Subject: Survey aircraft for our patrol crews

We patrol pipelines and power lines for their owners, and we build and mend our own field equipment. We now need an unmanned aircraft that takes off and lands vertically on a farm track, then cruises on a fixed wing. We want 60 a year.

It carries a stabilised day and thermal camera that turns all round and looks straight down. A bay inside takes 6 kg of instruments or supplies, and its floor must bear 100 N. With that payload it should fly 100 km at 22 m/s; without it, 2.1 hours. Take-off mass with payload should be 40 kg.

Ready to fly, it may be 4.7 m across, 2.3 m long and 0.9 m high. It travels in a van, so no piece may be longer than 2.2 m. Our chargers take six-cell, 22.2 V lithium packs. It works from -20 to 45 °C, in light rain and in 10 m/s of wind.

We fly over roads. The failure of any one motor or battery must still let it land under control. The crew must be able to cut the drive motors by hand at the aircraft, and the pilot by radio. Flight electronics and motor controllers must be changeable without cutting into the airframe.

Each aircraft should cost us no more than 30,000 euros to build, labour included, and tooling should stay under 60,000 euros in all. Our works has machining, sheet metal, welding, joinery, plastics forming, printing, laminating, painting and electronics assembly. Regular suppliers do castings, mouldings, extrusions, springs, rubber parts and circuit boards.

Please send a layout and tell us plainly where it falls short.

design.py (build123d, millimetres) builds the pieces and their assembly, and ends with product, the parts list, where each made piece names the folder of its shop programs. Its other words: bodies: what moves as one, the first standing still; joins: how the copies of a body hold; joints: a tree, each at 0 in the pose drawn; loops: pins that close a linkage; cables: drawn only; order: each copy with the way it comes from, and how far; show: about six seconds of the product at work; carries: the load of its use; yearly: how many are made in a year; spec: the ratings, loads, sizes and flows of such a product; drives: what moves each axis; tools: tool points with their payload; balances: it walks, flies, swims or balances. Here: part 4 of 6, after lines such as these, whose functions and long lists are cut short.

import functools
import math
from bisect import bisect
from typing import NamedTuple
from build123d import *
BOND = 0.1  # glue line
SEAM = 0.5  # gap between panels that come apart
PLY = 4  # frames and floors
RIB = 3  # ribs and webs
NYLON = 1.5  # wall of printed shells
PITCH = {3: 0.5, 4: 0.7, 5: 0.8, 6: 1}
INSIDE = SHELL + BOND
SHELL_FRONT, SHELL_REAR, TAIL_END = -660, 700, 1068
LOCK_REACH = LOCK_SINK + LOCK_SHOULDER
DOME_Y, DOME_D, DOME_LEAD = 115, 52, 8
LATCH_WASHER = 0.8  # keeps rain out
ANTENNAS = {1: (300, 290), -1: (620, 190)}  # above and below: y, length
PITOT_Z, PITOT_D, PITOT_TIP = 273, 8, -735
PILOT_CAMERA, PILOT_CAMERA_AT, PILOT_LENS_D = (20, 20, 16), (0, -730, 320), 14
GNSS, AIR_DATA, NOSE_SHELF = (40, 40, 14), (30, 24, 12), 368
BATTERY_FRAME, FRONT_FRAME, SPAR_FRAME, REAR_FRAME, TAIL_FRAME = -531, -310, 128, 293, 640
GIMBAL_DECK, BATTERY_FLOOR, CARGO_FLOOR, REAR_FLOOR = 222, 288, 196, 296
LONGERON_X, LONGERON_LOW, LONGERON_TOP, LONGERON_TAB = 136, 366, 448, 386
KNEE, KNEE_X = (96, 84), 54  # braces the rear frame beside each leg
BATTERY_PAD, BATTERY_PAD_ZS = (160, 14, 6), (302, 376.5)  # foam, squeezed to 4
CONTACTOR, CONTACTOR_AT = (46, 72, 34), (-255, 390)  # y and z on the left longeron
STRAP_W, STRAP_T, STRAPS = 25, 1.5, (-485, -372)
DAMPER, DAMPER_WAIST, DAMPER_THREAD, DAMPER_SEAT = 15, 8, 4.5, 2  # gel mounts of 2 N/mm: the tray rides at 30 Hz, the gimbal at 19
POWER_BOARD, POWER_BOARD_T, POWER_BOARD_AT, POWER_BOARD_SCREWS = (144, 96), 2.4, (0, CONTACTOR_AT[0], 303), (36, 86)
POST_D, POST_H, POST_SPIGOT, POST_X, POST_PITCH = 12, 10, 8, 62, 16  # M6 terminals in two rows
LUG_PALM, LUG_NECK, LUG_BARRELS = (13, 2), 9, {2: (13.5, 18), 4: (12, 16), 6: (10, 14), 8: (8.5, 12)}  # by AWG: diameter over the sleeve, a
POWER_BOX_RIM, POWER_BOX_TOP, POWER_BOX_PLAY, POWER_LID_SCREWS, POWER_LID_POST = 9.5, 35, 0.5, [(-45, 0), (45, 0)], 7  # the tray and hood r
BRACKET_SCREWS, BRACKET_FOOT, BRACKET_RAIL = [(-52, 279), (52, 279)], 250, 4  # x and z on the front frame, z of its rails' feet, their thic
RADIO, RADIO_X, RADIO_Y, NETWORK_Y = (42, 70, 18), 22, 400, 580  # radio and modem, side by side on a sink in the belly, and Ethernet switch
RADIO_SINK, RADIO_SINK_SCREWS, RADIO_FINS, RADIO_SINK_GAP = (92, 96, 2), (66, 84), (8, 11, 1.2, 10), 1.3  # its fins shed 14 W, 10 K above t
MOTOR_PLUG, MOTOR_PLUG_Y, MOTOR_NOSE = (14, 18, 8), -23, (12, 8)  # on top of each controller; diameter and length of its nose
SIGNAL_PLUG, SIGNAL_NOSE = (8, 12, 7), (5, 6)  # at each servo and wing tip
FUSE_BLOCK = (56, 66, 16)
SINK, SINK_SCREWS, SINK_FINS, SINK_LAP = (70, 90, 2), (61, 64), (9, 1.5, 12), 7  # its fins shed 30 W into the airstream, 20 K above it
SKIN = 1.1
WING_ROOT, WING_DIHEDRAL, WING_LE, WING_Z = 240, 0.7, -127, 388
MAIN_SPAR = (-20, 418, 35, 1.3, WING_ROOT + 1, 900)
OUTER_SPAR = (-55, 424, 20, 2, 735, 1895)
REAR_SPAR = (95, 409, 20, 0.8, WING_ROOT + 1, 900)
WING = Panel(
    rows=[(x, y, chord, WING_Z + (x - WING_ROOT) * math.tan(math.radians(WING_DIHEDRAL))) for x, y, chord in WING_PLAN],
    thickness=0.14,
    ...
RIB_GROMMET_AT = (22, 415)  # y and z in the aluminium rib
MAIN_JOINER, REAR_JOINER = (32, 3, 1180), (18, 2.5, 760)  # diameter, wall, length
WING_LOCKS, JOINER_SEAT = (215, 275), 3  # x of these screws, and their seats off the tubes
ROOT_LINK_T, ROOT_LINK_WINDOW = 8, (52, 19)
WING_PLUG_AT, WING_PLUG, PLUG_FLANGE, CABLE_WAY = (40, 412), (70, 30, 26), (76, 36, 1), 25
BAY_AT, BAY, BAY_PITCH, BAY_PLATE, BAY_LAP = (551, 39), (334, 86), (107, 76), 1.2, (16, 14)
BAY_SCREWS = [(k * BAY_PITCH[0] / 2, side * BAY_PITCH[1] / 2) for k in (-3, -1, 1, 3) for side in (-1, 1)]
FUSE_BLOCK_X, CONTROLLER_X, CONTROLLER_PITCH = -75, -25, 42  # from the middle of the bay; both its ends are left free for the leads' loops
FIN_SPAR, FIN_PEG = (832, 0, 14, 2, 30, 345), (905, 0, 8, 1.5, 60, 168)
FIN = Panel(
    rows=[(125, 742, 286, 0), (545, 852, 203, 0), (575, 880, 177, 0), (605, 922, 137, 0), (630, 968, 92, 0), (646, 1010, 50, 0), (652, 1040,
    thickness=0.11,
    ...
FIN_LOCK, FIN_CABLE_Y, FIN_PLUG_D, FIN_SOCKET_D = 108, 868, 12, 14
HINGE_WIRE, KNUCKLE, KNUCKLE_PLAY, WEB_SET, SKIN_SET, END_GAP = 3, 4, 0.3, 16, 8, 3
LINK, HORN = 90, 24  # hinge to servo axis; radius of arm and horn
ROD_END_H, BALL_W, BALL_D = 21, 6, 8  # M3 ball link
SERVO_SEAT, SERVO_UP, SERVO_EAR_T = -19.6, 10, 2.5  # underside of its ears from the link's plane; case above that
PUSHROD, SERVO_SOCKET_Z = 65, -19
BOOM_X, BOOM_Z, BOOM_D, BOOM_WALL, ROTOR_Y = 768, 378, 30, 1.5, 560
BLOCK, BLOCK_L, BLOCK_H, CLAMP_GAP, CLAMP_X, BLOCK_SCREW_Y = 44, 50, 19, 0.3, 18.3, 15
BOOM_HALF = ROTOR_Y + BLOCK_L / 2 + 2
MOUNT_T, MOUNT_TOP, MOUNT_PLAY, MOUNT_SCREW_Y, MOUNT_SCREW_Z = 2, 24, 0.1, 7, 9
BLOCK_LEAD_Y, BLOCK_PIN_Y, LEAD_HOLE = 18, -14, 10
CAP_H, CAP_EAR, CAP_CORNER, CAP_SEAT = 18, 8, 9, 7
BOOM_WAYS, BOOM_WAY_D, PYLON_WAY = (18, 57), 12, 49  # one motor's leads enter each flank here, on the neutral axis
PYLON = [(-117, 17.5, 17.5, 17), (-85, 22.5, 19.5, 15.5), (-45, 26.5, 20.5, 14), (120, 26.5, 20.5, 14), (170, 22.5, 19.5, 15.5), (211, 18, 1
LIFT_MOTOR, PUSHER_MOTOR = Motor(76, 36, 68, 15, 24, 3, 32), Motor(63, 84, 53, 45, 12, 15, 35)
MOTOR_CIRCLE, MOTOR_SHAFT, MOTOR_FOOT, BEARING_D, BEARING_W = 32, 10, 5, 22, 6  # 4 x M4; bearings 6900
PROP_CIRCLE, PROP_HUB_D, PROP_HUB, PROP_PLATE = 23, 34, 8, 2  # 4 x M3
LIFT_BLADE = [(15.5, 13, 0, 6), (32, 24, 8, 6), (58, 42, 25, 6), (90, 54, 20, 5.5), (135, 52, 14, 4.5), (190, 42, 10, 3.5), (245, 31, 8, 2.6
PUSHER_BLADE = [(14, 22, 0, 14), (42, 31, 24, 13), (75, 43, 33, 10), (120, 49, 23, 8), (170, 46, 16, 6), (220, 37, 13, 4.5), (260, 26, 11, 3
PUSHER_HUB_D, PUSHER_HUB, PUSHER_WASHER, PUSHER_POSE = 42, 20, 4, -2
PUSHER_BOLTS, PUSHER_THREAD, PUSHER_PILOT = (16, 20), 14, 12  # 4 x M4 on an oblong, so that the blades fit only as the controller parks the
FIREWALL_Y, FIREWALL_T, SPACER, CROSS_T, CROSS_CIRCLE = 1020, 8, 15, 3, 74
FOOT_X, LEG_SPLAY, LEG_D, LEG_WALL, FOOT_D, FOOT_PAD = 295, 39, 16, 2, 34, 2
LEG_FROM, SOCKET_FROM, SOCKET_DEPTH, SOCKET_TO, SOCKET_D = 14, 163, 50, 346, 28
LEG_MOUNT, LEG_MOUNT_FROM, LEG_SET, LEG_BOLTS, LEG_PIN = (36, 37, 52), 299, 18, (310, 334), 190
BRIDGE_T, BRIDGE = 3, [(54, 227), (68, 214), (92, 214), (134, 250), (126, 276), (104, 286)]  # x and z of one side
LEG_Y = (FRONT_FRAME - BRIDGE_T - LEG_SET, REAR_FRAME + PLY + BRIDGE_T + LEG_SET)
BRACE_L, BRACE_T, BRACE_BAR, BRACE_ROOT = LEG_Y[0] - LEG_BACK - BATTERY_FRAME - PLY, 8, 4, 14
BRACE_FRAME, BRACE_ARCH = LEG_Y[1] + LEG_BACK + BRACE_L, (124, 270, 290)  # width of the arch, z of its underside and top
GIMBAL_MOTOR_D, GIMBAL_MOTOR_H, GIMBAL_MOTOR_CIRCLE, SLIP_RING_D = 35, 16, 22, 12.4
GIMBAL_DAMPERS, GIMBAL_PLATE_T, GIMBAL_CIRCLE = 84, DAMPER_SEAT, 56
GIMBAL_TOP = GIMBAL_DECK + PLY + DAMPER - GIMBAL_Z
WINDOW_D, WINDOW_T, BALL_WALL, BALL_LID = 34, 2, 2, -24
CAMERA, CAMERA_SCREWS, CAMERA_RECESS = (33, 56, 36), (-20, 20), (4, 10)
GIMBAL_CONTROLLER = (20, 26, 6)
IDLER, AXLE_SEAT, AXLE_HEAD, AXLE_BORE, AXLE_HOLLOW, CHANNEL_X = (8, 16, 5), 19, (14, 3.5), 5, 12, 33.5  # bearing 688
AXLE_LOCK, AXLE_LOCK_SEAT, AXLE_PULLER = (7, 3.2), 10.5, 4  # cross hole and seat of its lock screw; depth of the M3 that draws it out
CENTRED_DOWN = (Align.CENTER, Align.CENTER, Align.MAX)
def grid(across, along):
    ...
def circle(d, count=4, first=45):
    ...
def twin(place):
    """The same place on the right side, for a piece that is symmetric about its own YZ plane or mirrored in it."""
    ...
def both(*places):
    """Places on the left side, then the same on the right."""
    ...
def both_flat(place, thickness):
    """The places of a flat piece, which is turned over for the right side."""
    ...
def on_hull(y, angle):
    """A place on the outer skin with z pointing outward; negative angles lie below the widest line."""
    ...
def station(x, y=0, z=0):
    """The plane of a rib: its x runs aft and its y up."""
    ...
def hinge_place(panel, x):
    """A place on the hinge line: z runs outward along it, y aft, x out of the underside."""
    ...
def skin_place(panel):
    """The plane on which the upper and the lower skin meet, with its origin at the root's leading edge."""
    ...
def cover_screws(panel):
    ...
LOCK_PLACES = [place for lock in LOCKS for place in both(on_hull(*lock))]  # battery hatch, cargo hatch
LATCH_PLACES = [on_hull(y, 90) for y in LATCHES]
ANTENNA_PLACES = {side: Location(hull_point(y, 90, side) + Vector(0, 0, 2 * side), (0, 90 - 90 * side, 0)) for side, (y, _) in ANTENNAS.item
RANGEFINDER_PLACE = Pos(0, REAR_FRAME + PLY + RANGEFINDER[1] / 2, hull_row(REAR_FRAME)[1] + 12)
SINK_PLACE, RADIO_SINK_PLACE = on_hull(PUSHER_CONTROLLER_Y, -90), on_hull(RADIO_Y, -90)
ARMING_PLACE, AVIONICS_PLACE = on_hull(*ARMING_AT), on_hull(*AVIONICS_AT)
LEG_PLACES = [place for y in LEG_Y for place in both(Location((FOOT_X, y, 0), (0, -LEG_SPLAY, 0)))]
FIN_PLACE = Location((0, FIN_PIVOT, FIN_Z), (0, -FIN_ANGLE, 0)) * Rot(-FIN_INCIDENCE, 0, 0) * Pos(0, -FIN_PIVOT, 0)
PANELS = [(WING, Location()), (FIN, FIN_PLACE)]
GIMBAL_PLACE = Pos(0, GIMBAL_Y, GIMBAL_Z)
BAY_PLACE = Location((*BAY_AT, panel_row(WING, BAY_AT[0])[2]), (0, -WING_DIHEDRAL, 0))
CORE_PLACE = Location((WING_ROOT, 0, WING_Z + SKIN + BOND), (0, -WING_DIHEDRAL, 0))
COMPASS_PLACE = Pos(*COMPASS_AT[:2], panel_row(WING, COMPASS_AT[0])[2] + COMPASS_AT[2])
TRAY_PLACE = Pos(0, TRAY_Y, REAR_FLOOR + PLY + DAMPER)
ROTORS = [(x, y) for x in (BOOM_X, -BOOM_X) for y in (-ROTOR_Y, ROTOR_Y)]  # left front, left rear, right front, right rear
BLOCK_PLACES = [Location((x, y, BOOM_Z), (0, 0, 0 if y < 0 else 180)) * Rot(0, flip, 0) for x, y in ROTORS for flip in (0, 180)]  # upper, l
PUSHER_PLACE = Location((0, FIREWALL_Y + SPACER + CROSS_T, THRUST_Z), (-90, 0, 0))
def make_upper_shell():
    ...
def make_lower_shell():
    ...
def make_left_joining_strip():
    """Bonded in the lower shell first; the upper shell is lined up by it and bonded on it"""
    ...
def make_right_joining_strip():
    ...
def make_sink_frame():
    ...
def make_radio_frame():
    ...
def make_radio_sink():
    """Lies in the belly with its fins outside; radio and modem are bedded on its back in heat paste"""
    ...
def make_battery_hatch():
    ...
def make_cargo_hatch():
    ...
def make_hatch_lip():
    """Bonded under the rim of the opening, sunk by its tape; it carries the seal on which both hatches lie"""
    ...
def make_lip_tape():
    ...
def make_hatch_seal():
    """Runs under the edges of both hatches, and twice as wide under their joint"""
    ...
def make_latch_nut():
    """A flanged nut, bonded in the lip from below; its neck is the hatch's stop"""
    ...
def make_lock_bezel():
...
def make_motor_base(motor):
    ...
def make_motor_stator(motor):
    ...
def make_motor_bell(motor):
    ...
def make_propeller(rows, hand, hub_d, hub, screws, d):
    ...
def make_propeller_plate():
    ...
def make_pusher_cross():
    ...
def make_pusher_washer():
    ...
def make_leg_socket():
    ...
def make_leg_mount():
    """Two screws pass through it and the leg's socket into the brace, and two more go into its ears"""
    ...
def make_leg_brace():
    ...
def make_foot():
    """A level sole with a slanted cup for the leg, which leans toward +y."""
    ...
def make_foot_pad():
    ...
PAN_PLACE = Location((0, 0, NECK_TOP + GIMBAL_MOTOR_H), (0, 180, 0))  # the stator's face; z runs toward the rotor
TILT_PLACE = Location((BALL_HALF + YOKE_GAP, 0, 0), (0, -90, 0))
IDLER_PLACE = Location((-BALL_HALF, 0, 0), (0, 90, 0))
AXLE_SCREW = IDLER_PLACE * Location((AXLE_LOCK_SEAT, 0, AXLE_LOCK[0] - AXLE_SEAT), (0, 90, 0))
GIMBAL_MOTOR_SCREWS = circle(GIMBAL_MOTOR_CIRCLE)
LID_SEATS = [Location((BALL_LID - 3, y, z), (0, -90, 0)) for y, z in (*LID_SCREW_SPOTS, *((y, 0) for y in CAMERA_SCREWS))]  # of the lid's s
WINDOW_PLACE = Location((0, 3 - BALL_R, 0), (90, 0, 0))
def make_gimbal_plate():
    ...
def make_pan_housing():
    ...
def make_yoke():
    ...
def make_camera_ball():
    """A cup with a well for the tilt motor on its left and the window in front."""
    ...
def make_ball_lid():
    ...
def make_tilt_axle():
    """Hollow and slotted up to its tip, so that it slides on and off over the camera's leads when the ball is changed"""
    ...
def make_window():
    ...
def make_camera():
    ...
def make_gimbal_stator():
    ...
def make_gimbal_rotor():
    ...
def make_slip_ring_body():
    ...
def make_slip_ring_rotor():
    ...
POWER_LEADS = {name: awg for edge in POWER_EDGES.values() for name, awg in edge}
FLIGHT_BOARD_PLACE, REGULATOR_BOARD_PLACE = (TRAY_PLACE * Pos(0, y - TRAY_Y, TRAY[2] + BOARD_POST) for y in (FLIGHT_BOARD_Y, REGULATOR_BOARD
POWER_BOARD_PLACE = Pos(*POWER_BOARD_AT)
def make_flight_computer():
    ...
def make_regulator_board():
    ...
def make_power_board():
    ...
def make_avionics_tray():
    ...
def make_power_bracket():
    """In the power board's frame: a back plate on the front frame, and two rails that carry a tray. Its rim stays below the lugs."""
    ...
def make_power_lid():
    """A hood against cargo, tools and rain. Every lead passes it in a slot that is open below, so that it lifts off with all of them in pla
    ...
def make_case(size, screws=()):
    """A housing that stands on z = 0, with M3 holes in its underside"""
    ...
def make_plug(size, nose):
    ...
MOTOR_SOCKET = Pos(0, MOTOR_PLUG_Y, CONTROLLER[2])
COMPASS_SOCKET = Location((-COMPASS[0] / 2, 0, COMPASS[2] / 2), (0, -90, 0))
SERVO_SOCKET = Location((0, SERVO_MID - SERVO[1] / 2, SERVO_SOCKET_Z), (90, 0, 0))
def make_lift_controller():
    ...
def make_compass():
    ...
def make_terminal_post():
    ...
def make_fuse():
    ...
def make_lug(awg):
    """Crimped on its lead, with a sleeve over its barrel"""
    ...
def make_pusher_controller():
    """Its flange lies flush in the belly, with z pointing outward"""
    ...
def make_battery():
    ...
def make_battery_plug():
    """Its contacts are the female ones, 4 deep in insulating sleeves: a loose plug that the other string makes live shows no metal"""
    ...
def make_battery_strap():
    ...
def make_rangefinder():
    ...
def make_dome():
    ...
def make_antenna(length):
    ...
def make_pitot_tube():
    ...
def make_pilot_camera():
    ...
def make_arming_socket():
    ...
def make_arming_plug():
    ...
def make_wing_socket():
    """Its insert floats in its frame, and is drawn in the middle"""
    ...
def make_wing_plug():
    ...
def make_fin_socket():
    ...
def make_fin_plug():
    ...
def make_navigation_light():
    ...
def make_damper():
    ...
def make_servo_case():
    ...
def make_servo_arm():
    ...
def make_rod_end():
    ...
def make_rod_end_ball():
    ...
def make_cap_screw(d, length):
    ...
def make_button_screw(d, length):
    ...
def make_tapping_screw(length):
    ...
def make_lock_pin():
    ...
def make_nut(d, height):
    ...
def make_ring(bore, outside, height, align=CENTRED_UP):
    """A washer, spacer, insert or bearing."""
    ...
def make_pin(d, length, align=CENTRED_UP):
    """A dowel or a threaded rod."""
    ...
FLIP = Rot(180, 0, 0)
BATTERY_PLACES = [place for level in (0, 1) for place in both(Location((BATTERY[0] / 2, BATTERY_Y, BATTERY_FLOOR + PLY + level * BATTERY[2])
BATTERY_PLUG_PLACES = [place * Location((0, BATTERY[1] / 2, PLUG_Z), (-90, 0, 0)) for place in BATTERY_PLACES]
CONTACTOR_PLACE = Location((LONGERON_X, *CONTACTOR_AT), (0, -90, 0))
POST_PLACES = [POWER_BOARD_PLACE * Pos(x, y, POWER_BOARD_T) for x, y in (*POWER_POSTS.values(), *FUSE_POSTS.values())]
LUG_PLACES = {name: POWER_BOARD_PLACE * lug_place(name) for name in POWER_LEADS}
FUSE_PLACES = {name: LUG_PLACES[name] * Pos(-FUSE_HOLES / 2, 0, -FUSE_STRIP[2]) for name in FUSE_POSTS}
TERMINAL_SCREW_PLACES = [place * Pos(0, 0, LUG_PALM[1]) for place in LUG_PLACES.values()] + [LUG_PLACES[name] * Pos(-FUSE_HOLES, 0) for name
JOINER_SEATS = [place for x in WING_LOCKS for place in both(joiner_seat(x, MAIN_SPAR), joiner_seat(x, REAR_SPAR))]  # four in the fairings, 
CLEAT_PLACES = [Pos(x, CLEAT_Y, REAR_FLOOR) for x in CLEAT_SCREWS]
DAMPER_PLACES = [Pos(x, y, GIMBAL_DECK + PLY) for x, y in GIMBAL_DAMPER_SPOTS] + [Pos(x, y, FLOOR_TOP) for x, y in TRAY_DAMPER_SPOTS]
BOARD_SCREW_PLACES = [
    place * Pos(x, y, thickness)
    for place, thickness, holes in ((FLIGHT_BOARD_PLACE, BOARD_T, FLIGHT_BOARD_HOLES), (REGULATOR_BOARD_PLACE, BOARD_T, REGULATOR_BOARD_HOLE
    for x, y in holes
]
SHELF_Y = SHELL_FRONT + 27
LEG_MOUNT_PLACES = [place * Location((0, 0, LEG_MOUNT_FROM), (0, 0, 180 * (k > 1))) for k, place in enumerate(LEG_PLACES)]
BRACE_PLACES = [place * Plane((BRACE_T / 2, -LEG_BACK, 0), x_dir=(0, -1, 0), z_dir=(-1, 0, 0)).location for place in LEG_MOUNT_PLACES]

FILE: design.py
LEG_WASHER_PLACES = [place * Location((0, LEG_SET + BRIDGE_T, t - LEG_MOUNT_FROM), (-90, 0, 0)) for place in LEG_MOUNT_PLACES for t in LEG_BOLTS]
EAR_WASHER_PLACES = [place * Location((x, LEG_SET + BRIDGE_T + PLY, t - LEG_MOUNT_FROM), (-90, 0, 0)) for place in LEG_MOUNT_PLACES for x, t in LEG_EAR_SPOTS]
FOOT_PLACES = [place for y in LEG_Y for place in both(Location((FOOT_X, y, 0), (0, 0, 90)))]
SPAR_YS = (MAIN_SPAR[0], REAR_SPAR[0])
CAP_PLACES = both(*[Location((BOOM_X, y, BOOM_Z), (0, 180, 0)) for y in SPAR_YS])
CONTROLLER_PLACES = both(*[BAY_PLACE * Pos(x, 0, BAY_PLATE) for x in CONTROLLER_XS])
FUSE_BLOCK_PLACES = both(BAY_PLACE * Pos(FUSE_BLOCK_X, 0, BAY_PLATE))
GROMMET_PLACES = both(*[Location((BOOM_X + side * BOOM_D / 2, y, BOOM_Z), (0, 90 * side, 0)) for y in BOOM_WAYS for side in (-1, 1)])
COMPASS_PLACES = [COMPASS_PLACE, twin(COMPASS_PLACE) * Rot(0, 0, 180)]
FIN_PLUG_PLACE = FIN_PLACE * station(FIN.rows[0][0], FIN_CABLE_Y).location
MOTOR_PLACES = [place * Pos(0, 0, MOUNT_TOP) for place in BLOCK_PLACES]
PROP_SEATS = [place * Pos(0, 0, LIFT_MOTOR.height) for place in MOTOR_PLACES]
PROP_PLACES = [Pos(seat.position) * Pos(0, 0, -PROP_HUB * (k % 2)) for k, seat in enumerate(PROP_SEATS)]
PROP_HANDS = [int(math.copysign(1, x * y)) * way for x, y in ROTORS for way in (1, -1)]  # 1: anticlockwise seen from above
PUSHER_PARKED = PUSHER_PLACE * Rot(0, 0, PUSHER_POSE - 90)
PUSHER_SEAT = PUSHER_PARKED * Pos(0, 0, PUSHER_MOTOR.height + PUSHER_HUB)
SPACER_PLACES = [PUSHER_PLACE * Pos(x, y, -CROSS_T - SPACER) for x, y in circle(CROSS_CIRCLE)]
GIMBAL_MOTOR_PLACES = [GIMBAL_PLACE * PAN_PLACE, GIMBAL_PLACE * TILT_PLACE]


def by_gauge(places, awg):
    return [place for name, place in places.items() if POWER_LEADS[name] == awg]


def spar_places(spar, base=Location()):
    return both(base * station(spar[4], *spar[:2]).location)


def rib_places(panel, number, base=Location()):
    return both_flat(base * station(panel.ribs[number][0]).location, RIB)


def at_surfaces(*places):
    """Places in the frame of a linkage: at the left and the right aileron, then at the left and the right ruddervator."""
    return [place for panel, base in PANELS for place in both(*[base * hinge_place(panel, panel.horn) * p for p in places])]


SERVO_PLACE = Pos(0, -LINK, SERVO_SEAT)
ROD_END_PLACES = [Location((HORN, -LINK, 0), (90, 0, 0)), Location((HORN, 0, 0), (-90, 0, 0))]  # on the arm, on the horn

if __name__ == "__main__":
    lock_bezel, lock_pin, latch_nut, damper, battery, strap = make_lock_bezel(), make_lock_pin(), make_latch_nut(), make_damper(), make_battery(), make_battery_strap()
    longeron, leg_mount, leg_socket, leg, foot, foot_pad = make_longeron(), make_leg_mount(), make_leg_socket(), make_leg(), make_foot(), make_foot_pad()
    main_spar, outer_spar, rear_spar, fin_spar, fin_peg = make_main_spar(), make_outer_spar(), make_rear_spar(), make_fin_spar(), make_fin_peg()
    wing_ribs, fin_ribs = [make_rib(WING, k) for k in range(len(WING.ribs))], [make_rib(FIN, k) for k in range(len(FIN.ribs))]
    wing_web, fin_web, wing_wire, fin_wire, bracket = make_wing_web(), make_fin_web(), make_wing_hinge_wire(), make_fin_hinge_wire(), make_hinge_bracket()
    root_link, wing_socket, wing_plug, light = make_root_link(), make_wing_socket(), make_wing_plug(), make_navigation_light()
    bay_frame, cooling_plate, controller, radio = make_bay_frame(), make_cooling_plate(), make_lift_controller(), make_case(RADIO, CASE_SCREWS)
    servo, servo_arm, rod_end, ball = make_servo_case(), make_servo_arm(), make_rod_end(), make_rod_end_ball()
    front_saddle, rear_saddle, cap, pylon, pylon_tail = make_front_saddle(), make_rear_saddle(), make_boom_cap(), make_pylon(), make_pylon_tail()
    boom, block, mount, tube_plug, prop_plate = make_boom(), make_motor_block(), make_motor_mount(), make_tube_plug(), make_propeller_plate()
    base, stator, bell, bearing = make_motor_base(LIFT_MOTOR), make_motor_stator(LIFT_MOTOR), make_motor_bell(LIFT_MOTOR), make_ring(MOTOR_SHAFT, BEARING_D, BEARING_W)
    props = {hand: make_propeller(LIFT_BLADE, hand, PROP_HUB_D, PROP_HUB, circle(PROP_CIRCLE), 3) for hand in (1, -1)}
    bridge, battery_pad, battery_plug, fuse = make_leg_bridge(), make_battery_pad(), make_battery_plug(), make_fuse()
    post, terminal_screw, lugs = make_terminal_post(), make_button_screw(6, 10), {awg: make_lug(awg) for awg in LUG_BARRELS}
    motor_plug, signal_plug, compass = make_plug(MOTOR_PLUG, MOTOR_NOSE), make_plug(SIGNAL_PLUG, SIGNAL_NOSE), make_compass()
    brace, skin_block, pusher_screw, joiner_spacer = make_leg_brace(), make_skin_block(), make_cap_screw(4, 35), make_ring(4.3, 8, JOINER_SEAT, CENTRED_DOWN)
    lead_bush, grommet, long_tapping = make_lead_bush(), make_boom_grommet(), make_tapping_screw(16)
    knee, fuse_block, arming_socket, arming_plug = make_knee(), make_case(FUSE_BLOCK, CASE_SCREWS), make_arming_socket(), make_arming_plug()
    fin_nose, fin_socket, fin_plug, ear_screw = make_fin_nose(), make_fin_socket(), make_fin_plug(), make_cap_screw(5, 16)
    gimbal_stator, gimbal_rotor = make_gimbal_stator(), make_gimbal_rotor()
    m3 = {length: make_button_screw(3, length) for length in (6, 8, 10, 16, 25)}
    m4 = {length: make_button_screw(4, length) for length in (6, 8, 10)}
    tapping, m3_cap, m4_cap, m5_cap = make_tapping_screw(9.5), make_cap_screw(3, 16), make_cap_screw(4, 25), make_cap_screw(5, 50)
    m3_nut, jam_nut, m6_nut, washer, spacer = make_nut(3, 4), make_nut(3, 2.4), make_nut(6, 7), make_ring(5.3, 15, 1), make_ring(4.3, 8, SPACER)
    m4_insert, m5_insert, latch_washer = make_ring(4, 5, 8, CENTRED_DOWN), make_ring(5, 6, 8, CENTRED_DOWN), make_ring(4, 8, LATCH_WASHER)
    block_pin, leg_pin, pushrod = make_pin(4, 8), make_pin(4, 26), make_pin(3, PUSHROD, CENTRED_DOWN)

    assembly = Compound(children=[
        Location() * make_lower_shell(),  # Lower shell-1
        Location() * make_upper_shell(),  # Upper shell-1
        Location() * make_left_joining_strip(),  # Left joining strip-1
        Location() * make_right_joining_strip(),  # Right joining strip-1
        Location() * make_hatch_lip(),  # Hatch lip-1
        Location() * make_lip_tape(),  # Lip tape-1
        Location() * make_hatch_seal(),  # Hatch seal-1
        Location() * make_battery_hatch(),  # Battery hatch-1
        Location() * make_cargo_hatch(),  # Cargo hatch-1
        Location() * make_battery_keeper(),  # Battery hatch keeper-1
        Location() * make_cargo_keeper(),  # Cargo hatch keeper-1
        *[place * lock_bezel for place in LOCK_PLACES],  # Lock bezel
        *[place * Pos(0, 0, -LOCK_REACH) * lock_pin for place in LOCK_PLACES],  # Lock pin
        *[place * Pos(0, 0, -LOCK_REACH) * m5_insert for place in LOCK_PLACES],  # Keeper insert
        *[place * Pos(0, 0, -INSIDE) * latch_nut for place in LATCH_PLACES],  # Latch nut
        *[place * latch_washer for place in LATCH_PLACES],  # Latch washer
        *[place * Pos(0, 0, LATCH_WASHER) * m4[10] for place in LATCH_PLACES],  # Latch screw
        Location() * make_nose_cap(),  # Nose cap-1
        Location() * make_nose_cover(),  # Nose cover-1
        Location() * make_nose_frame(),  # Nose frame-1
        *[place * tapping for place in NOSE_SCREWS],  # Nose screw
        Location() * make_tail_cone(),  # Tail cone-1
        FAIRING_PLACE * make_left_fairing(),  # Left root fairing-1
        twin(FAIRING_PLACE) * make_right_fairing(),  # Right root fairing-1
        frame_place(BATTERY_FRAME) * make_battery_frame(),  # Battery frame-1
        frame_place(FRONT_FRAME) * make_front_frame(),  # Front frame-1
        frame_place(SPAR_FRAME) * make_spar_frame(),  # Spar frame-1
        frame_place(REAR_FRAME) * make_rear_frame(),  # Rear frame-1
        frame_place(BRACE_FRAME) * make_brace_frame(),  # Brace frame-1
        frame_place(TAIL_FRAME) * make_tail_frame(),  # Tail frame-1
        Pos(0, 0, GIMBAL_DECK) * make_gimbal_deck(),  # Gimbal deck-1
        Pos(0, 0, BATTERY_FLOOR) * make_battery_floor(),  # Battery floor-1
        Pos(0, 0, CARGO_FLOOR) * make_cargo_floor(),  # Cargo floor-1
        Pos(0, 0, REAR_FLOOR) * make_rear_floor(),  # Rear floor-1
        Pos(0, CLEAT_Y, REAR_FLOOR) * make_cleat(),  # Floor cleat-1
        *[place * m4_insert for place in CLEAT_PLACES],  # Cleat insert
        *[place * Pos(0, 0, PLY) * m4[10] for place in CLEAT_PLACES],  # Cleat screw, nylon patch
        station(-PLY / 2).location * make_keel(),  # Keel-1
        *[place * knee for place in both_flat(station(KNEE_X, REAR_FRAME, CARGO_FLOOR + PLY).location, PLY)],  # Knee
        *[frame_place(y) * bridge for y in (FRONT_FRAME - PLY, REAR_FRAME + BRIDGE_T)],  # Leg bridge
        *[place * longeron for place in both_flat(station(LONGERON_X).location, PLY)],  # Longeron
        station(-SLEEVE_HALF, *MAIN_SPAR[:2]).location * make_main_sleeve(),  # Main sleeve-1
        station(-SLEEVE_HALF, *REAR_SPAR[:2]).location * make_rear_sleeve(),  # Rear sleeve-1
        station(-MAIN_JOINER[2] / 2, *MAIN_SPAR[:2]).location * make_main_joiner(),  # Main joiner-1
        station(-REAR_JOINER[2] / 2, *REAR_SPAR[:2]).location * make_rear_joiner(),  # Rear joiner-1
        *[place * joiner_spacer for place in JOINER_SEATS[:4]],  # Joiner spacer
        *[place * m4[8] for place in JOINER_SEATS],  # Joiner screw, nylon patch
        *[place * wing_socket for place in both(station(WING_ROOT - SEAM, *WING_PLUG_AT).location)],  # Wing socket
        *[place * leg_mount for place in LEG_MOUNT_PLACES],  # Leg mount
        *[place * brace for place in BRACE_PLACES],  # Leg brace
        *[place * Pos(0, 0, SOCKET_FROM) * leg_socket for place in LEG_PLACES],  # Leg socket
        *[place * Pos(0, 0, LEG_FROM) * leg for place in LEG_PLACES],  # Leg
        *[place * Location((0, 13, LEG_PIN), (90, 0, 0)) * leg_pin for place in LEG_PLACES],  # Leg pin
        *[place * washer for place in LEG_WASHER_PLACES],  # Leg washer
        *[place * Pos(0, 0, 1) * m5_cap for place in LEG_WASHER_PLACES],  # Leg screw, thread lock
        *[place * washer for place in EAR_WASHER_PLACES],  # Ear washer
        *[place * Pos(0, 0, 1) * ear_screw for place in EAR_WASHER_PLACES],  # Ear screw, thread lock
        *[place * foot for place in FOOT_PLACES],  # Foot
        *[place * Pos(0, 2, 0) * foot_pad for place in FOOT_PLACES],  # Foot pad
        *[place * battery for place in BATTERY_PLACES],  # Battery
        *[Pos(0, y, BATTERY_FLOOR) * strap for y in STRAPS],  # Battery strap
        *[Location((0, BATTERY_FRAME + PLY, z), (-90, 0, 0)) * battery_pad for z in BATTERY_PAD_ZS],  # Battery pad
        *[place * battery_plug for place in BATTERY_PLUG_PLACES],  # Battery plug
        CONTACTOR_PLACE * make_case(CONTACTOR, CASE_SCREWS),  # Contactor-1
        *[CONTACTOR_PLACE * Pos(x, y, -PLY) * FLIP * m3[8] for x, y in CASE_SCREWS],  # Contactor screw, nylon patch
        POWER_BOARD_PLACE * make_power_bracket(),  # Power board bracket-1
        *[Location((x, FRONT_FRAME - BRIDGE_T, z), (90, 0, 0)) * long_tapping for x, z in BRACKET_SCREWS],  # Bracket screw
        POWER_BOARD_PLACE * make_power_board(),  # Power distribution board-1
        *[place * post for place in POST_PLACES],  # Terminal post
        *[place * fuse for place in by_gauge(FUSE_PLACES, 4)],  # Main fuse
        *[place * fuse for place in by_gauge(FUSE_PLACES, 6)],  # Wing fuse
        *[place * fuse for place in by_gauge(FUSE_PLACES, 8)],  # Pusher fuse
        *[place * lugs[2] for place in by_gauge(LUG_PLACES, 2)],  # Contactor lug
        *[place * lugs[4] for place in by_gauge(LUG_PLACES, 4)],  # String lug
        *[place * lugs[6] for place in by_gauge(LUG_PLACES, 6)],  # Wing lug
        *[place * lugs[8] for place in by_gauge(LUG_PLACES, 8)],  # Pusher lug
        *[place * terminal_screw for place in TERMINAL_SCREW_PLACES],  # Terminal screw, nylon patch

        POWER_BOARD_PLACE * make_power_lid(),  # Power board lid-1
        *[POWER_BOARD_PLACE * Pos(x, y, POWER_BOX_TOP + NYLON) * tapping for x, y in POWER_LID_SCREWS],  # Power lid screw
        ARMING_PLACE * arming_socket,  # Arming socket-1
        ARMING_PLACE * Pos(0, 0, 2) * arming_plug,  # Arming plug-1
        AVIONICS_PLACE * arming_socket,  # Avionics socket-1
        AVIONICS_PLACE * Pos(0, 0, 2) * arming_plug,  # Avionics plug-1
        TRAY_PLACE * make_avionics_tray(),  # Avionics tray-1
        FLIGHT_BOARD_PLACE * make_flight_computer(),  # Flight computer board-1
        REGULATOR_BOARD_PLACE * make_regulator_board(),  # Regulator board-1
        *[place * tapping for place in BOARD_SCREW_PLACES],  # Board screw
        *[place * damper for place in DAMPER_PLACES],  # Damper
        *[place * Pos(0, 0, -PLY) * FLIP * m4[8] for place in DAMPER_PLACES],  # Lower damper screw, nylon patch
        *[place * Pos(0, 0, DAMPER + DAMPER_SEAT) * m4[6] for place in DAMPER_PLACES],  # Upper damper screw, nylon patch
        RADIO_PLACES[0] * radio,  # Data radio-1
        RADIO_PLACES[1] * radio,  # LTE modem-1
        NETWORK_PLACE * radio,  # Ethernet switch-1
        *[NETWORK_PLACE * Pos(x, y, -PLY) * FLIP * m3[8] for x, y in CASE_SCREWS],  # Case screw, nylon patch
        Location() * make_radio_frame(),  # Radio sink frame-1
        RADIO_SINK_PLACE * make_radio_sink(),  # Radio heat sink-1
        *[place * Pos(x, y, -RADIO_SINK[2]) * FLIP * m3[6] for place in RADIO_PLACES for x, y in CASE_SCREWS],  # Radio screw, thread lock
        *[RADIO_SINK_PLACE * Pos(x, y) * tapping for x, y in grid(*RADIO_SINK_SCREWS)],  # Radio sink screw
        Location() * make_sink_frame(),  # Heat sink frame-1
        SINK_PLACE * make_pusher_controller(),  # Pusher speed controller-1
        *[SINK_PLACE * Pos(x, y) * tapping for x, y in grid(*SINK_SCREWS)],  # Heat sink screw
        RANGEFINDER_PLACE * make_rangefinder(),  # Rangefinder-1
        *[Location((x, REAR_FRAME, z), (90, 0, 0)) * m3[8] for x, z in RANGEFINDER_SCREWS],  # Rangefinder screw, nylon patch
        Location() * make_upper_antenna_foot(),  # Upper antenna foot-1
        Location() * make_lower_antenna_foot(),  # Lower antenna foot-1
        ANTENNA_PLACES[1] * make_antenna(ANTENNAS[1][1]),  # Upper antenna-1
        ANTENNA_PLACES[-1] * make_antenna(ANTENNAS[-1][1]),  # Lower antenna-1
        *[place * Pos(0, 0, -12) * FLIP * m6_nut for place in ANTENNA_PLACES.values()],  # Antenna nut
        on_hull(DOME_Y, 90) * Pos(0, 0, 2 * BOND) * make_dome(),  # GNSS dome-1
        Pos(0, SHELF_Y, NOSE_SHELF) * make_case(GNSS),  # GNSS receiver-1
        Pos(0, SHELF_Y, NOSE_SHELF - 3) * FLIP * make_case(AIR_DATA),  # Air data sensor-1
        Location((0, SHELL_FRONT, PITOT_Z), (90, 0, 0)) * make_pitot_tube(),  # Pitot tube-1
        Location(PILOT_CAMERA_AT, (-90, 0, 0)) * make_pilot_camera(),  # Pilot camera-1

        GIMBAL_PLACE * Pos(0, 0, GIMBAL_TOP) * make_gimbal_plate(),  # Gimbal plate-1
        GIMBAL_PLACE * make_pan_housing(),  # Pan housing-1
        *[GIMBAL_PLACE * Pos(x, y, GIMBAL_TOP + GIMBAL_PLATE_T) * tapping for x, y in circle(GIMBAL_CIRCLE)],  # Pan housing screw
        *[place * gimbal_stator for place in GIMBAL_MOTOR_PLACES],  # Gimbal motor stator
        *[place * gimbal_rotor for place in GIMBAL_MOTOR_PLACES],  # Gimbal motor rotor
        *[place * Pos(x, y, -3) * FLIP * m3[8] for place in GIMBAL_MOTOR_PLACES for x, y in GIMBAL_MOTOR_SCREWS],  # Stator screw, thread lock
        *[place * Pos(x, y, GIMBAL_MOTOR_H + 3) * m3[8] for place in GIMBAL_MOTOR_PLACES for x, y in GIMBAL_MOTOR_SCREWS],  # Rotor screw, thread lock
        GIMBAL_MOTOR_PLACES[0] * make_slip_ring_body(),  # Slip ring body-1
        GIMBAL_MOTOR_PLACES[0] * make_slip_ring_rotor(),  # Slip ring rotor-1
        GIMBAL_PLACE * make_yoke(),  # Gimbal yoke-1
        GIMBAL_PLACE * IDLER_PLACE * Pos(0, 0, -AXLE_SEAT) * make_tilt_axle(),  # Tilt axle-1
        GIMBAL_PLACE * AXLE_SCREW * tapping,  # Axle screw-1
        GIMBAL_PLACE * IDLER_PLACE * make_ring(IDLER[0], 10.6, IDLER[2]),  # Tilt bearing inner ring-1
        GIMBAL_PLACE * IDLER_PLACE * make_ring(10.8, *IDLER[1:]),  # Tilt bearing outer ring-1
        GIMBAL_PLACE * make_camera_ball(),  # Camera ball-1
        GIMBAL_PLACE * make_ball_lid(),  # Ball lid-1
        *[GIMBAL_PLACE * place * tapping for place in LID_SEATS[:3]],  # Lid screw
        GIMBAL_PLACE * make_camera(),  # Camera-1
        *[GIMBAL_PLACE * place * m3[8] for place in LID_SEATS[3:]],  # Camera screw, nylon patch
        GIMBAL_PLACE * Pos(BALL_LID + CAMERA[0] / 2, 0, CAMERA[2] / 2) * make_case(GIMBAL_CONTROLLER),  # Gimbal controller-1
        GIMBAL_PLACE * WINDOW_PLACE * make_window(),  # Camera window-1

        *[place * main_spar for place in spar_places(MAIN_SPAR)],  # Main spar
        *[place * outer_spar for place in spar_places(OUTER_SPAR)],  # Outer spar
        *[place * rear_spar for place in spar_places(REAR_SPAR)],  # Rear spar
        *[place * root_link for place in both_flat(station(WING_LOCKS[1] - ROOT_LINK_T / 2, *MAIN_SPAR[:2]).location, ROOT_LINK_T)],  # Root link
        *[place * wing_ribs[0] for place in rib_places(WING, 0)],  # Wing rib A
        *[place * wing_ribs[1] for place in rib_places(WING, 1)],  # Wing rib C
        *[place * wing_ribs[2] for place in rib_places(WING, 2)],  # Wing rib D
        *[place * wing_ribs[3] for place in rib_places(WING, 3)],  # Wing rib E
        *[place * grommet for place in both(station(WING.ribs[2][0] + RIB, *RIB_GROMMET_AT).location)],  # Rib grommet
        CORE_PLACE * make_left_root_core(),  # Left root core-1
        CORE_PLACE * make_left_boom_core(),  # Left boom core-1
        CORE_PLACE * make_left_middle_core(),  # Left middle core-1
        CORE_PLACE * make_left_outer_core(),  # Left outer core-1
        twin(CORE_PLACE) * make_right_root_core(),  # Right root core-1
        twin(CORE_PLACE) * make_right_boom_core(),  # Right boom core-1
        twin(CORE_PLACE) * make_right_middle_core(),  # Right middle core-1
        twin(CORE_PLACE) * make_right_outer_core(),  # Right outer core-1
        Location() * make_left_root_liner(),  # Left root liner-1
        Location() * make_right_root_liner(),  # Right root liner-1
        *[place * tapping for place in both(*ROOT_SEATS)],  # Root screw
        *[place * Pos(0, 0, -SKIN - BOND) * skin_block for place in both(SKIN_SEAT)],  # Skin block
        *[place * tapping for place in both(SKIN_SEAT)],  # Skin screw
        *[place * wing_web for place in both_flat(web_place(WING), RIB)],  # Wing web
        skin_place(WING) * make_left_upper_wing_skin(),  # Left upper wing skin-1
        skin_place(WING) * make_left_lower_wing_skin(),  # Left lower wing skin-1
        twin(skin_place(WING)) * make_right_upper_wing_skin(),  # Right upper wing skin-1
        twin(skin_place(WING)) * make_right_lower_wing_skin(),  # Right lower wing skin-1
        Location() * make_left_wing_tip(),  # Left wing tip-1
        Location() * make_right_wing_tip(),  # Right wing tip-1
        Location() * make_left_lens(),  # Left lens-1
        Location() * make_right_lens(),  # Right lens-1
        *[place * light for place in both(LAMP_SEAT)],  # Navigation light
        *[place * compass for place in COMPASS_PLACES],  # Compass
        *[place * COMPASS_SOCKET * signal_plug for place in COMPASS_PLACES],  # Tip plug
        *[place * wing_plug for place in both(station(WING_ROOT, *WING_PLUG_AT).location)],  # Wing plug
        *[place * bay_frame for place in both(BAY_PLACE * Pos(0, 0, BAY_PLATE))],  # Bay frame
        *[place * cooling_plate for place in both_flat(BAY_PLACE, BAY_PLATE)],  # Cooling plate
        *[place * tapping for place in both(*[BAY_PLACE * Pos(x, y) * FLIP for x, y in BAY_SCREWS])],  # Cooling plate screw
        *[place * controller for place in CONTROLLER_PLACES],  # Lift speed controller
        *[place * MOTOR_SOCKET * motor_plug for place in CONTROLLER_PLACES],  # Motor plug
        *[place * Pos(x, y, -BAY_PLATE) * FLIP * m3[6] for place in CONTROLLER_PLACES for x, y in CASE_SCREWS],  # Controller screw, thread lock
        *[place * fuse_block for place in FUSE_BLOCK_PLACES],  # Wing fuse block
        *[place * Pos(x, y, -BAY_PLATE) * FLIP * m3[6] for place in FUSE_BLOCK_PLACES for x, y in CASE_SCREWS],  # Fuse block screw, thread lock
        Location() * make_left_inner_aileron(),  # Left inner aileron-1
        Location() * make_left_outer_aileron(),  # Left outer aileron-1
        Location() * make_right_inner_aileron(),  # Right inner aileron-1
        Location() * make_right_outer_aileron(),  # Right outer aileron-1
        *[place * wing_wire for place in both(hinge_place(WING, wire_start(WING)))],  # Aileron hinge wire
        *[place * m3[8] for place in both(TIP_SCREW)],  # Tip screw, nylon patch
        Location() * make_left_wing_servo_frame(),  # Left wing servo frame-1
        Location() * make_right_wing_servo_frame(),  # Right wing servo frame-1
        Location() * make_left_wing_servo_cover(),  # Left wing servo cover-1
        Location() * make_right_wing_servo_cover(),  # Right wing servo cover-1

        *[place * fin_spar for place in spar_places(FIN_SPAR, FIN_PLACE)],  # Fin spar
        *[place * fin_peg for place in spar_places(FIN_PEG, FIN_PLACE)],  # Fin peg
        *[place * m3[8] for place in both(FIN_PLACE * Pos(FIN_LOCK, FIN_SPAR[0], FIN_SPAR[2] / 2 + 6))],  # Fin screw, nylon patch
        *[place * fin_ribs[0] for place in rib_places(FIN, 0, FIN_PLACE)],  # Fin rib A
        *[place * fin_ribs[1] for place in rib_places(FIN, 1, FIN_PLACE)],  # Fin rib B
        *[place * fin_ribs[2] for place in rib_places(FIN, 2, FIN_PLACE)],  # Fin rib C
        *[place * fin_web for place in both_flat(FIN_PLACE * web_place(FIN), RIB)],  # Fin web
        *[place * fin_nose for place in both_flat(FIN_PLACE, 0)],  # Fin nose
        *[place * fin_socket for place in both(FIN_PLUG_PLACE * Pos(0, 0, -SEAM))],  # Fin socket
        *[place * fin_plug for place in both(FIN_PLUG_PLACE)],  # Fin plug
        FIN_PLACE * skin_place(FIN) * make_left_upper_fin_skin(),  # Left upper fin skin-1
        FIN_PLACE * skin_place(FIN) * make_left_lower_fin_skin(),  # Left lower fin skin-1
        twin(FIN_PLACE * skin_place(FIN)) * make_right_upper_fin_skin(),  # Right upper fin skin-1
        twin(FIN_PLACE * skin_place(FIN)) * make_right_lower_fin_skin(),  # Right lower fin skin-1
        FIN_PLACE * make_left_fin_tip(),  # Left fin tip-1
        twin(FIN_PLACE) * make_right_fin_tip(),  # Right fin tip-1
        FIN_PLACE * make_left_ruddervator(),  # Left ruddervator-1
        twin(FIN_PLACE) * make_right_ruddervator(),  # Right ruddervator-1
        *[place * fin_wire for place in both(FIN_PLACE * hinge_place(FIN, wire_start(FIN)))],  # Ruddervator hinge wire
        FIN_PLACE * make_left_fin_servo_frame(),  # Left fin servo frame-1
        twin(FIN_PLACE) * make_right_fin_servo_frame(),  # Right fin servo frame-1
        FIN_PLACE * make_left_fin_servo_cover(),  # Left fin servo cover-1
        twin(FIN_PLACE) * make_right_fin_servo_cover(),  # Right fin servo cover-1

        *[place * bracket for panel, root in PANELS for place in both(*[root * hinge_place(panel, x) for x in panel.knuckles])],  # Hinge bracket
        *[place * tapping for panel, root in PANELS for place in both(*[root * seat for seat in cover_screws(panel)])],  # Servo cover screw
        *[place * servo for place in at_surfaces(SERVO_PLACE)],  # Servo case
        *[place * SERVO_SOCKET * signal_plug for place in at_surfaces(SERVO_PLACE)],  # Servo plug
        *[place * servo_arm for place in at_surfaces(SERVO_PLACE * Rot(0, 0, -90))],  # Servo arm
        *[place * tapping for place in at_surfaces(*[SERVO_PLACE * Pos(x, y, SERVO_EAR_T) for x, y in SERVO_SCREW_SPOTS])],  # Servo screw
        *[place * rod_end for place in at_surfaces(*ROD_END_PLACES)],  # Rod end body
        *[place * ball for place in at_surfaces(*ROD_END_PLACES)],  # Rod end ball
        *[place * pushrod for place in at_surfaces(ROD_END_PLACES[0] * Pos(0, 0, (PUSHROD - LINK) / 2))],  # Pushrod
        *[place * jam_nut for place in at_surfaces(*[end * Pos(0, 0, -ROD_END_H) * FLIP for end in ROD_END_PLACES])],  # Pushrod lock nut
        *[place * m3[10] for place in at_surfaces(Pos(HORN, -LINK, BALL_W / 2))],  # Arm screw, thread lock
        *[place * m3[16] for place in at_surfaces(Pos(HORN, 0, BALL_W / 2))],  # Horn screw
        *[place * m3_nut for place in at_surfaces(Pos(HORN, 0, -BALL_W / 2 - KNUCKLE) * FLIP)],  # Horn nut

        *[place * front_saddle for place in both(Pos(BOOM_X, MAIN_SPAR[0], BOOM_Z))],  # Front saddle
        *[place * rear_saddle for place in both(Pos(BOOM_X, REAR_SPAR[0], BOOM_Z))],  # Rear saddle
        *[place * cap for place in CAP_PLACES],  # Boom cap
        *[place * Pos(x, y, CAP_EAR) * m3_cap for place in CAP_PLACES for x, y in SADDLE_SCREWS],  # Boom cap screw, thread lock
        *[place * pylon for place in both(Pos(BOOM_X, 0, BOOM_Z))],  # Pylon
        *[place * Pos(0, 0, PYLON[2][2]) * m3[8] for place in CAP_PLACES],  # Pylon screw, thread lock
        *[place * pylon_tail for place in both(Location((BOOM_X, PYLON[-1][0] + SEAM, BOOM_Z), (-90, 0, 0)))],  # Pylon tail
        *[place * boom for place in both(Location((BOOM_X, BOOM_HALF, BOOM_Z), (90, 0, 0)))],  # Boom
        *[Location((x, math.copysign(BOOM_HALF, y), BOOM_Z), (math.copysign(90, -y), 0, 0)) * tube_plug for x, y in ROTORS],  # Boom plug
        *[place * block for place in BLOCK_PLACES],  # Motor block
        *[place * Pos(x, y, BLOCK_H) * m3[25] for place in BLOCK_PLACES for x, y in BLOCK_SCREWS],  # Motor block screw, thread lock
        *[place * Pos(0, BLOCK_PIN_Y, BLOCK_H - 8) * block_pin for place in BLOCK_PLACES[::2]],  # Motor block pin
        *[place * mount for place in BLOCK_PLACES],  # Motor mount
        *[place * seat * m4[8] for place in BLOCK_PLACES for seat in MOUNT_SCREWS],  # Motor mount screw, thread lock
        *[place * Pos(0, BLOCK_LEAD_Y) * lead_bush for place in BLOCK_PLACES],  # Lead bush
        *[place * grommet for place in GROMMET_PLACES],  # Boom grommet
        *[place * Pos(x, y, -MOUNT_T) * FLIP * m4[6] for place in MOTOR_PLACES for x, y in circle(MOTOR_CIRCLE)],  # Lift motor screw, thread lock
        *[place * base for place in MOTOR_PLACES],  # Lift motor base
        *[place * stator for place in MOTOR_PLACES],  # Lift motor stator
        *[place * Pos(0, 0, z) * bearing for place in MOTOR_PLACES for z in bearing_levels(LIFT_MOTOR)],  # Lift motor bearing
        *[place * bell for place in MOTOR_PLACES],  # Lift motor rotor
        *[place * props[1] for place, hand in zip(PROP_PLACES, PROP_HANDS) if hand > 0],  # Lift propeller CCW
        *[place * props[-1] for place, hand in zip(PROP_PLACES, PROP_HANDS) if hand < 0],  # Lift propeller CW
        *[place * Pos(0, 0, PROP_HUB) * prop_plate for place in PROP_SEATS],  # Propeller plate
        *[place * Pos(x, y, PROP_HUB + PROP_PLATE) * m3_cap for place in PROP_SEATS for x, y in circle(PROP_CIRCLE)],  # Propeller screw, thread lock

        *[place * m4_insert for place in SPACER_PLACES],  # Firewall insert
        *[place * spacer for place in SPACER_PLACES],  # Pusher spacer
        *[place * Pos(0, 0, SPACER + CROSS_T) * m4_cap for place in SPACER_PLACES],  # Firewall screw, thread lock
        PUSHER_PLACE * Pos(0, 0, -CROSS_T) * make_pusher_cross(),  # Pusher cross-1
        *[PUSHER_PLACE * Pos(x, y, -CROSS_T) * FLIP * m4[8] for x, y in circle(MOTOR_CIRCLE)],  # Pusher motor screw, thread lock
        PUSHER_PLACE * make_motor_base(PUSHER_MOTOR),  # Pusher motor base-1
        PUSHER_PLACE * make_motor_stator(PUSHER_MOTOR),  # Pusher motor stator-1
        *[PUSHER_PLACE * Pos(0, 0, z) * bearing for z in bearing_levels(PUSHER_MOTOR)],  # Pusher motor bearing
        PUSHER_PARKED * make_motor_bell(PUSHER_MOTOR),  # Pusher motor rotor-1
        PUSHER_SEAT * FLIP * make_propeller(PUSHER_BLADE, 1, PUSHER_HUB_D, PUSHER_HUB, grid(*PUSHER_BOLTS), 4),  # Pusher propeller-1
        PUSHER_SEAT * make_pusher_washer(),  # Pusher washer-1
        *[PUSHER_SEAT * Pos(x, y, PUSHER_WASHER) * pusher_screw for x, y in grid(*PUSHER_BOLTS)],  # Pusher propeller screw, thread lock
    ])


# ---------------------------------------------------------------- the product

SIDES = ("Left", "Right")
CORE_NAMES = ("root core", "boom core", "middle core", "outer core")
SURFACES = ("left aileron", "right aileron", "left ruddervator", "right ruddervator")
LIFT_ROTORS = [f"{side} {end} {level} rotor" for side in ("left", "right") for end in ("front", "rear") for level in ("upper", "lower")]
UP, DOWN, AHEAD, ASTERN, PORT, STARBOARD = [0, 0, 1], [0, 0, -1], [0, -1, 0], [0, 1, 0], [1, 0, 0], [-1, 0, 0]
PAINT, BLACK, ANODISED, BARE = "#b9cbdf paint", "#1b1d22 paint", "#1b1d22 anodised", "plain aluminium"


def batch(piece, k=0, count=1):
    """The names of the k-th set of so many copies."""
    return [f"{piece}-{k * count + i + 1}" for i in range(count)]


def one(piece, k=0):
    return f"{piece}-{k + 1}"


def point(place, x=0, y=0, z=0):
    return [round(v, 3) for v in (place * Pos(x, y, z)).position]


def way(place, x=0, y=0, z=1):
    return [round(v, 5) for v in ((place * Pos(x, y, z)).position - place.position).normalized()]


def made(material, finish, *names, **words):
    return {name: {"folder": name.lower().replace(" ", "_"), "material": material, "finish": finish, **words} for name in names}


def handed(*names):
    return [f"{side} {name}" for name in names for side in SIDES]


def bought(name, material, finish, grams, threads=None):
    return {"bought": name, "material": material, "finish": finish, "grams": grams} | ({"threads": threads} if threads else {})


def standard(size, *names, finish="stainless steel"):
    return {name: {"bought": size, "finish": finish} for name in names}


def thread(d, start, end, male=False):
    return {"male": male, "d": d, "pitch": PITCH[d], "from": list(start), "to": list(end)}


def tapped(d, spots, start, end):
    """Threads along z."""
    return [thread(d, (*spot, start), (*spot, end)) for spot in spots]


def motor_pieces(name, model, motor, grams, rotor_threads):
    return {
        f"{name} motor base": bought(model, "aluminium", BLACK, grams[0], tapped(4, circle(MOTOR_CIRCLE), 0, MOTOR_FOOT)),
        f"{name} motor stator": bought(model, "electrical steel and copper", "copper", grams[1]),
        f"{name} motor bearing": bought(model, "bearing steel", "chrome", 10),
        f"{name} motor rotor": bought(model, "aluminium, steel and magnets", BLACK, grams[2], rotor_threads),
    }


LIFT_MODEL = "brushless outrunner motor 6815, 170 KV, 44.4 V 2500 W, with Hall position sensor and 12 AWG leads"
PUSHER_MODEL = "brushless outrunner motor 5345, 190 KV, 44.4 V 3500 W, with Hall position sensor and four-bolt propeller flange"
GIMBAL_MODEL = "brushless gimbal motor 3506, hollow shaft, 12 V 6 W, with magnetic encoder and CAN driver"
SERVO_MODEL = "sealed digital servo 40 x 20 with socket, steel gears, magnetic position encoder, 7.4 V 4 A, 3.2 N m"
ROD_END_MODEL = "ball link rod end M3, bore 3"
SLIP_RING_MODEL = "capsule slip ring 12.4, 12 ways, 2 A, with two twisted pairs for 100 Mbit/s Ethernet"
WING_CONNECTOR = "self-aligning blind-mate connector, floats 1.5 each way, 2 x 250 A and 12 signal contacts"
FIN_CONNECTOR = "self-aligning round blind-mate connector, floats 1 each way, 3 x 5 A"
ARMING_MODEL = "sealed pull-out bridge plug with finger ring and panel socket, two poles, 60 V 10 A"
CASE_THREADS = tapped(3, CASE_SCREWS, 0, 6)
LUGS = {"Contactor lug": (2, 16), "String lug": (4, 10), "Wing lug": (6, 7), "Pusher lug": (8, 4)}  # AWG, grams

PIECES = {
    **made("ASA", PAINT, "Lower shell", "Upper shell", "Hatch lip", "Battery hatch", "Cargo hatch", *handed("upper wing skin", "lower wing skin", "upper fin skin", "lower fin skin")),
    **made("PA12", PAINT, "Nose cap", "Nose cover", "Tail cone", "Pylon", "Pylon tail", "Upper antenna foot", "Lower antenna foot"),
    **made("PA12", PAINT, *handed("root fairing", "wing tip", "fin tip", "inner aileron", "outer aileron", "ruddervator", "wing servo cover", "fin servo cover")),
    **made("PA12", "#2a2c30 plastic", "Nose frame", "Battery hatch keeper", "Cargo hatch keeper", "Avionics tray", "Power board bracket", "Pan housing", "Foot"),
    **made("PA12", "#2a2c30 plastic", "Floor cleat", "Bay frame", "Hinge bracket", *handed("wing servo frame", "fin servo frame")),
    **made("PA12", "#2a2c30 plastic", "Power board lid", "Heat sink frame", "Radio sink frame", "Fin nose", "Skin block", *handed("root liner")),
    **made("PA12", "#4b535e paint", "Gimbal yoke", "Camera ball", "Ball lid"),
    **made("resin", "#d8322a plastic", "Left lens"),
    **made("resin", "#35c070 plastic", "Right lens"),
    **made("plywood", "plywood", "Battery frame", "Front frame", "Spar frame", "Rear frame", "Brace frame", "Tail frame", "Gimbal deck", "Battery floor", "Cargo floor", "Rear floor", "Longeron", "Keel", "Knee"),
    **made("plywood", "plywood", *[f"Wing rib {k}" for k in "ACE"], *[f"Fin rib {k}" for k in "ABC"], "Wing web", "Fin web"),
    **made("aluminium 7075-T6", BARE, "Main spar", "Rear spar", "Main sleeve", "Rear sleeve", "Fin peg"),
    **made("aluminium 7075-T6", "#4b535e anodised", "Main joiner", threads=[thread(4, (0, MAIN_JOINER[0] / 2, z), (0, MAIN_JOINER[0] / 2 - MAIN_JOINER[1], z)) for z, _, _ in TUBES["Main joiner"][3]]),
    **made("aluminium 7075-T6", "#4b535e anodised", "Rear joiner", threads=[thread(4, (0, -REAR_JOINER[0] / 2, z), (0, REAR_JOINER[1] - REAR_JOINER[0] / 2, z)) for z, _, _ in TUBES["Rear joiner"][3]]),
    **made("aluminium 7075-T6", BARE, "Fin spar", threads=[thread(3, (0, FIN_SPAR[2] / 2, z), (0, FIN_SPAR[2] / 2 - FIN_SPAR[3], z)) for z, _, _ in TUBES["Fin spar"][3]]),
    **made("aluminium 7075-T6", BARE, "Outer spar", threads=[thread(3, (0, -OUTER_SPAR[2] / 2, z), (0, OUTER_SPAR[3] - OUTER_SPAR[2] / 2, z)) for z, _, _ in TUBES["Outer spar"][3]]),
    **made("aluminium 6061-T6", BARE, "Wing rib D", "Root link", "Leg bridge"),  # rib D hands the outer spar's load to the main spar
    **made("aluminium 6061-T6", BARE, "Leg brace", threads=[thread(5, (0, t - LEG_MOUNT_FROM, BRACE_T / 2), (BRACE_ROOT, t - LEG_MOUNT_FROM, BRACE_T / 2)) for t in LEG_BOLTS]),
    **made("aluminium 6063-T6", ANODISED, "Radio heat sink"),
    **made("aluminium 7075-T6", BLACK, "Boom", "Leg"),
    **made("aluminium 6061-T6", ANODISED, "Front saddle", "Rear saddle", "Boom cap", "Motor block", "Leg mount", "Leg socket", "Pusher cross", "Pusher washer"),
    **made("aluminium 6061-T6", "#4b535e anodised", "Lock bezel", "Latch nut"),
    **made("aluminium 6061-T6", "#4b535e anodised", "Tilt axle", threads=tapped(3, [(0, 0)], -AXLE_HEAD[1], AXLE_PULLER - AXLE_HEAD[1])),
    **made("aluminium 5052-H32", ANODISED, "Motor mount", "Propeller plate", "Gimbal plate"),
    **made("aluminium 5052-H32", PAINT, "Cooling plate"),
    **made("stainless steel 304", "stainless steel", "Aileron hinge wire", "Ruddervator hinge wire"),
    **made("rubber EPDM", "black rubber", "Foot pad"),
    **made("foam", "black rubber", "Battery pad"),
    **made("foam", "#e8e6df plastic", *handed(*CORE_NAMES)),
    **made("FR4", "green", "Power distribution board", "Regulator board", "Flight computer board"),
    **motor_pieces("Lift", LIFT_MODEL, LIFT_MOTOR, (45, 235, 130), tapped(3, circle(PROP_CIRCLE), LIFT_MOTOR.height, LIFT_MOTOR.height - 7)),
    **motor_pieces("Pusher", PUSHER_MODEL, PUSHER_MOTOR, (60, 480, 340), tapped(4, grid(*PUSHER_BOLTS), PUSHER_MOTOR.height, PUSHER_MOTOR.height - PUSHER_THREAD)),
    "Lift propeller CCW": bought("carbon propeller 24 x 8 inch, CCW", "carbon fibre", "#565f6b paint", 75),
    "Lift propeller CW": bought("carbon propeller 24 x 8 inch, CW", "carbon fibre", "#565f6b paint", 75),
    "Pusher propeller": bought("beech pusher propeller 22 x 12 inch, drilled for four bolts", "beech", "#c98545 paint", 95),
    "Lift speed controller": bought("brushless speed controller, 12S 80 A, CAN, with propeller parking and motor socket", "aluminium", BLACK, 85, CASE_THREADS),
    "Pusher speed controller": bought("sealed brushless speed controller with flanged heat sink, 12S 100 A, CAN, with propeller parking", "aluminium", BLACK, 190),
    "Battery": bought("LiPo battery pack 6S 22.2 V 30 Ah, with protection board, thermistor and touch-proof socket", "lithium polymer", "#30343c plastic", 2720),
    "Battery plug": bought("keyed touch-proof two-pole anti-spark angle plug, 10 mm sprung female contacts in insulating sleeves, 250 A", "PA6 and brass", "black plastic", 42),
    **{f"{name} fuse": bought(f"MIDI bolt-down fuse {amps} A 70 V, M6", "PA6 and copper", "black plastic", 5) for name, amps in (("Main", 175), ("Wing", 125), ("Pusher", 80))},
    "Terminal post": bought("solder-in board terminal 12 x 10, M6 female, 250 A", "brass", "tin", 7.7, tapped(6, [(0, 0)], POST_H, -POWER_BOARD_T)),
    **{name: bought(f"narrow ring lug {awg} AWG, M6, with insulating sleeve", "copper", "tin", grams) for name, (awg, grams) in LUGS.items()},
    "Wing fuse block": bought("covered fuse block with return bar, 4 bolt-down fuses 60 A 58 V", "PA6", "black plastic", 80, CASE_THREADS),
    "Motor plug": bought("keyed latching angle plug, 3 x 70 A and 3 signal contacts, which click in and can be drawn singly", "PA6 and brass", "black plastic", 8),
    "Servo plug": bought("keyed latching angle plug, 3 x 5 A", "PA6 and brass", "black plastic", 1.2),
    "Tip plug": bought("keyed latching plug, 4 x 2 A", "PA6 and brass", "black plastic", 1.2),
    "Contactor": bought("solid-state DC contactor 60 V 600 A, with precharge and enable loop", "aluminium", BLACK, 240, CASE_THREADS),
    "Battery strap": bought("webbing strap 25 x 700 with cam buckle", "polyester webbing", "black fabric", 35) | {"flexible": True},
    **{f"{name} socket": bought(ARMING_MODEL, "PA6", "black plastic", 16) for name in ("Arming", "Avionics")},
    **{f"{name} plug": bought(ARMING_MODEL, "PA6", "black plastic", 8) for name in ("Arming", "Avionics")},
    "Wing socket": bought(WING_CONNECTOR + ", socket", "PBT", "black plastic", 75),
    "Wing plug": bought(WING_CONNECTOR + ", plug", "PBT", "black plastic", 70),
    "Fin socket": bought(FIN_CONNECTOR + ", socket", "PBT", "black plastic", 3),
    "Fin plug": bought(FIN_CONNECTOR + ", plug", "PBT", "black plastic", 3),
    "Data radio": bought("2.4 GHz video and data radio, 20 Mbit/s, Ethernet, serial port and latching relay output, 12 V 8 W", "aluminium", BARE, 85, CASE_THREADS),
    "LTE modem": bought("LTE and satellite modem, Ethernet and serial port, 12 V 6 W", "aluminium", BARE, 90, CASE_THREADS),
    "Ethernet switch": bought("Ethernet switch, 5 ports, 100 Mbit/s, 12 V 1 W", "aluminium", BARE, 50, CASE_THREADS),
    "Upper antenna": bought("rod antenna 2.4 GHz, 290 long, M6 bulkhead stud", "glass fibre", "black plastic", 38, [thread(6, (0, 0, 0), (0, 0, -20), True)]),
    "Lower antenna": bought("rod antenna LTE, 190 long, M6 bulkhead stud", "glass fibre", "black plastic", 27, [thread(6, (0, 0, 0), (0, 0, -20), True)]),
    "GNSS dome": bought("GNSS receiver with dome antenna for GNSS and the satellite link, 5 V 0.6 W, CAN and coaxial lead", "ASA", PAINT, 30),
    "GNSS receiver": bought("GNSS receiver with patch antenna, 5 V 0.6 W, CAN", "ABS", "black plastic", 31),
    "Compass": bought("three-axis magnetometer with socket and through feed, 4.5 to 10 V 0.2 W, CAN", "ABS", "black plastic", 8),
    "Air data sensor": bought("differential pressure airspeed sensor, 5 V 0.2 W, CAN", "ABS", "black plastic", 12),
    "Pitot tube": bought("pitot tube 8 x 75", "aluminium", BLACK, 9),
    "Pilot camera": bought("pilot camera with H.265 encoder, Ethernet, 12 V 2 W", "aluminium", BLACK, 16),
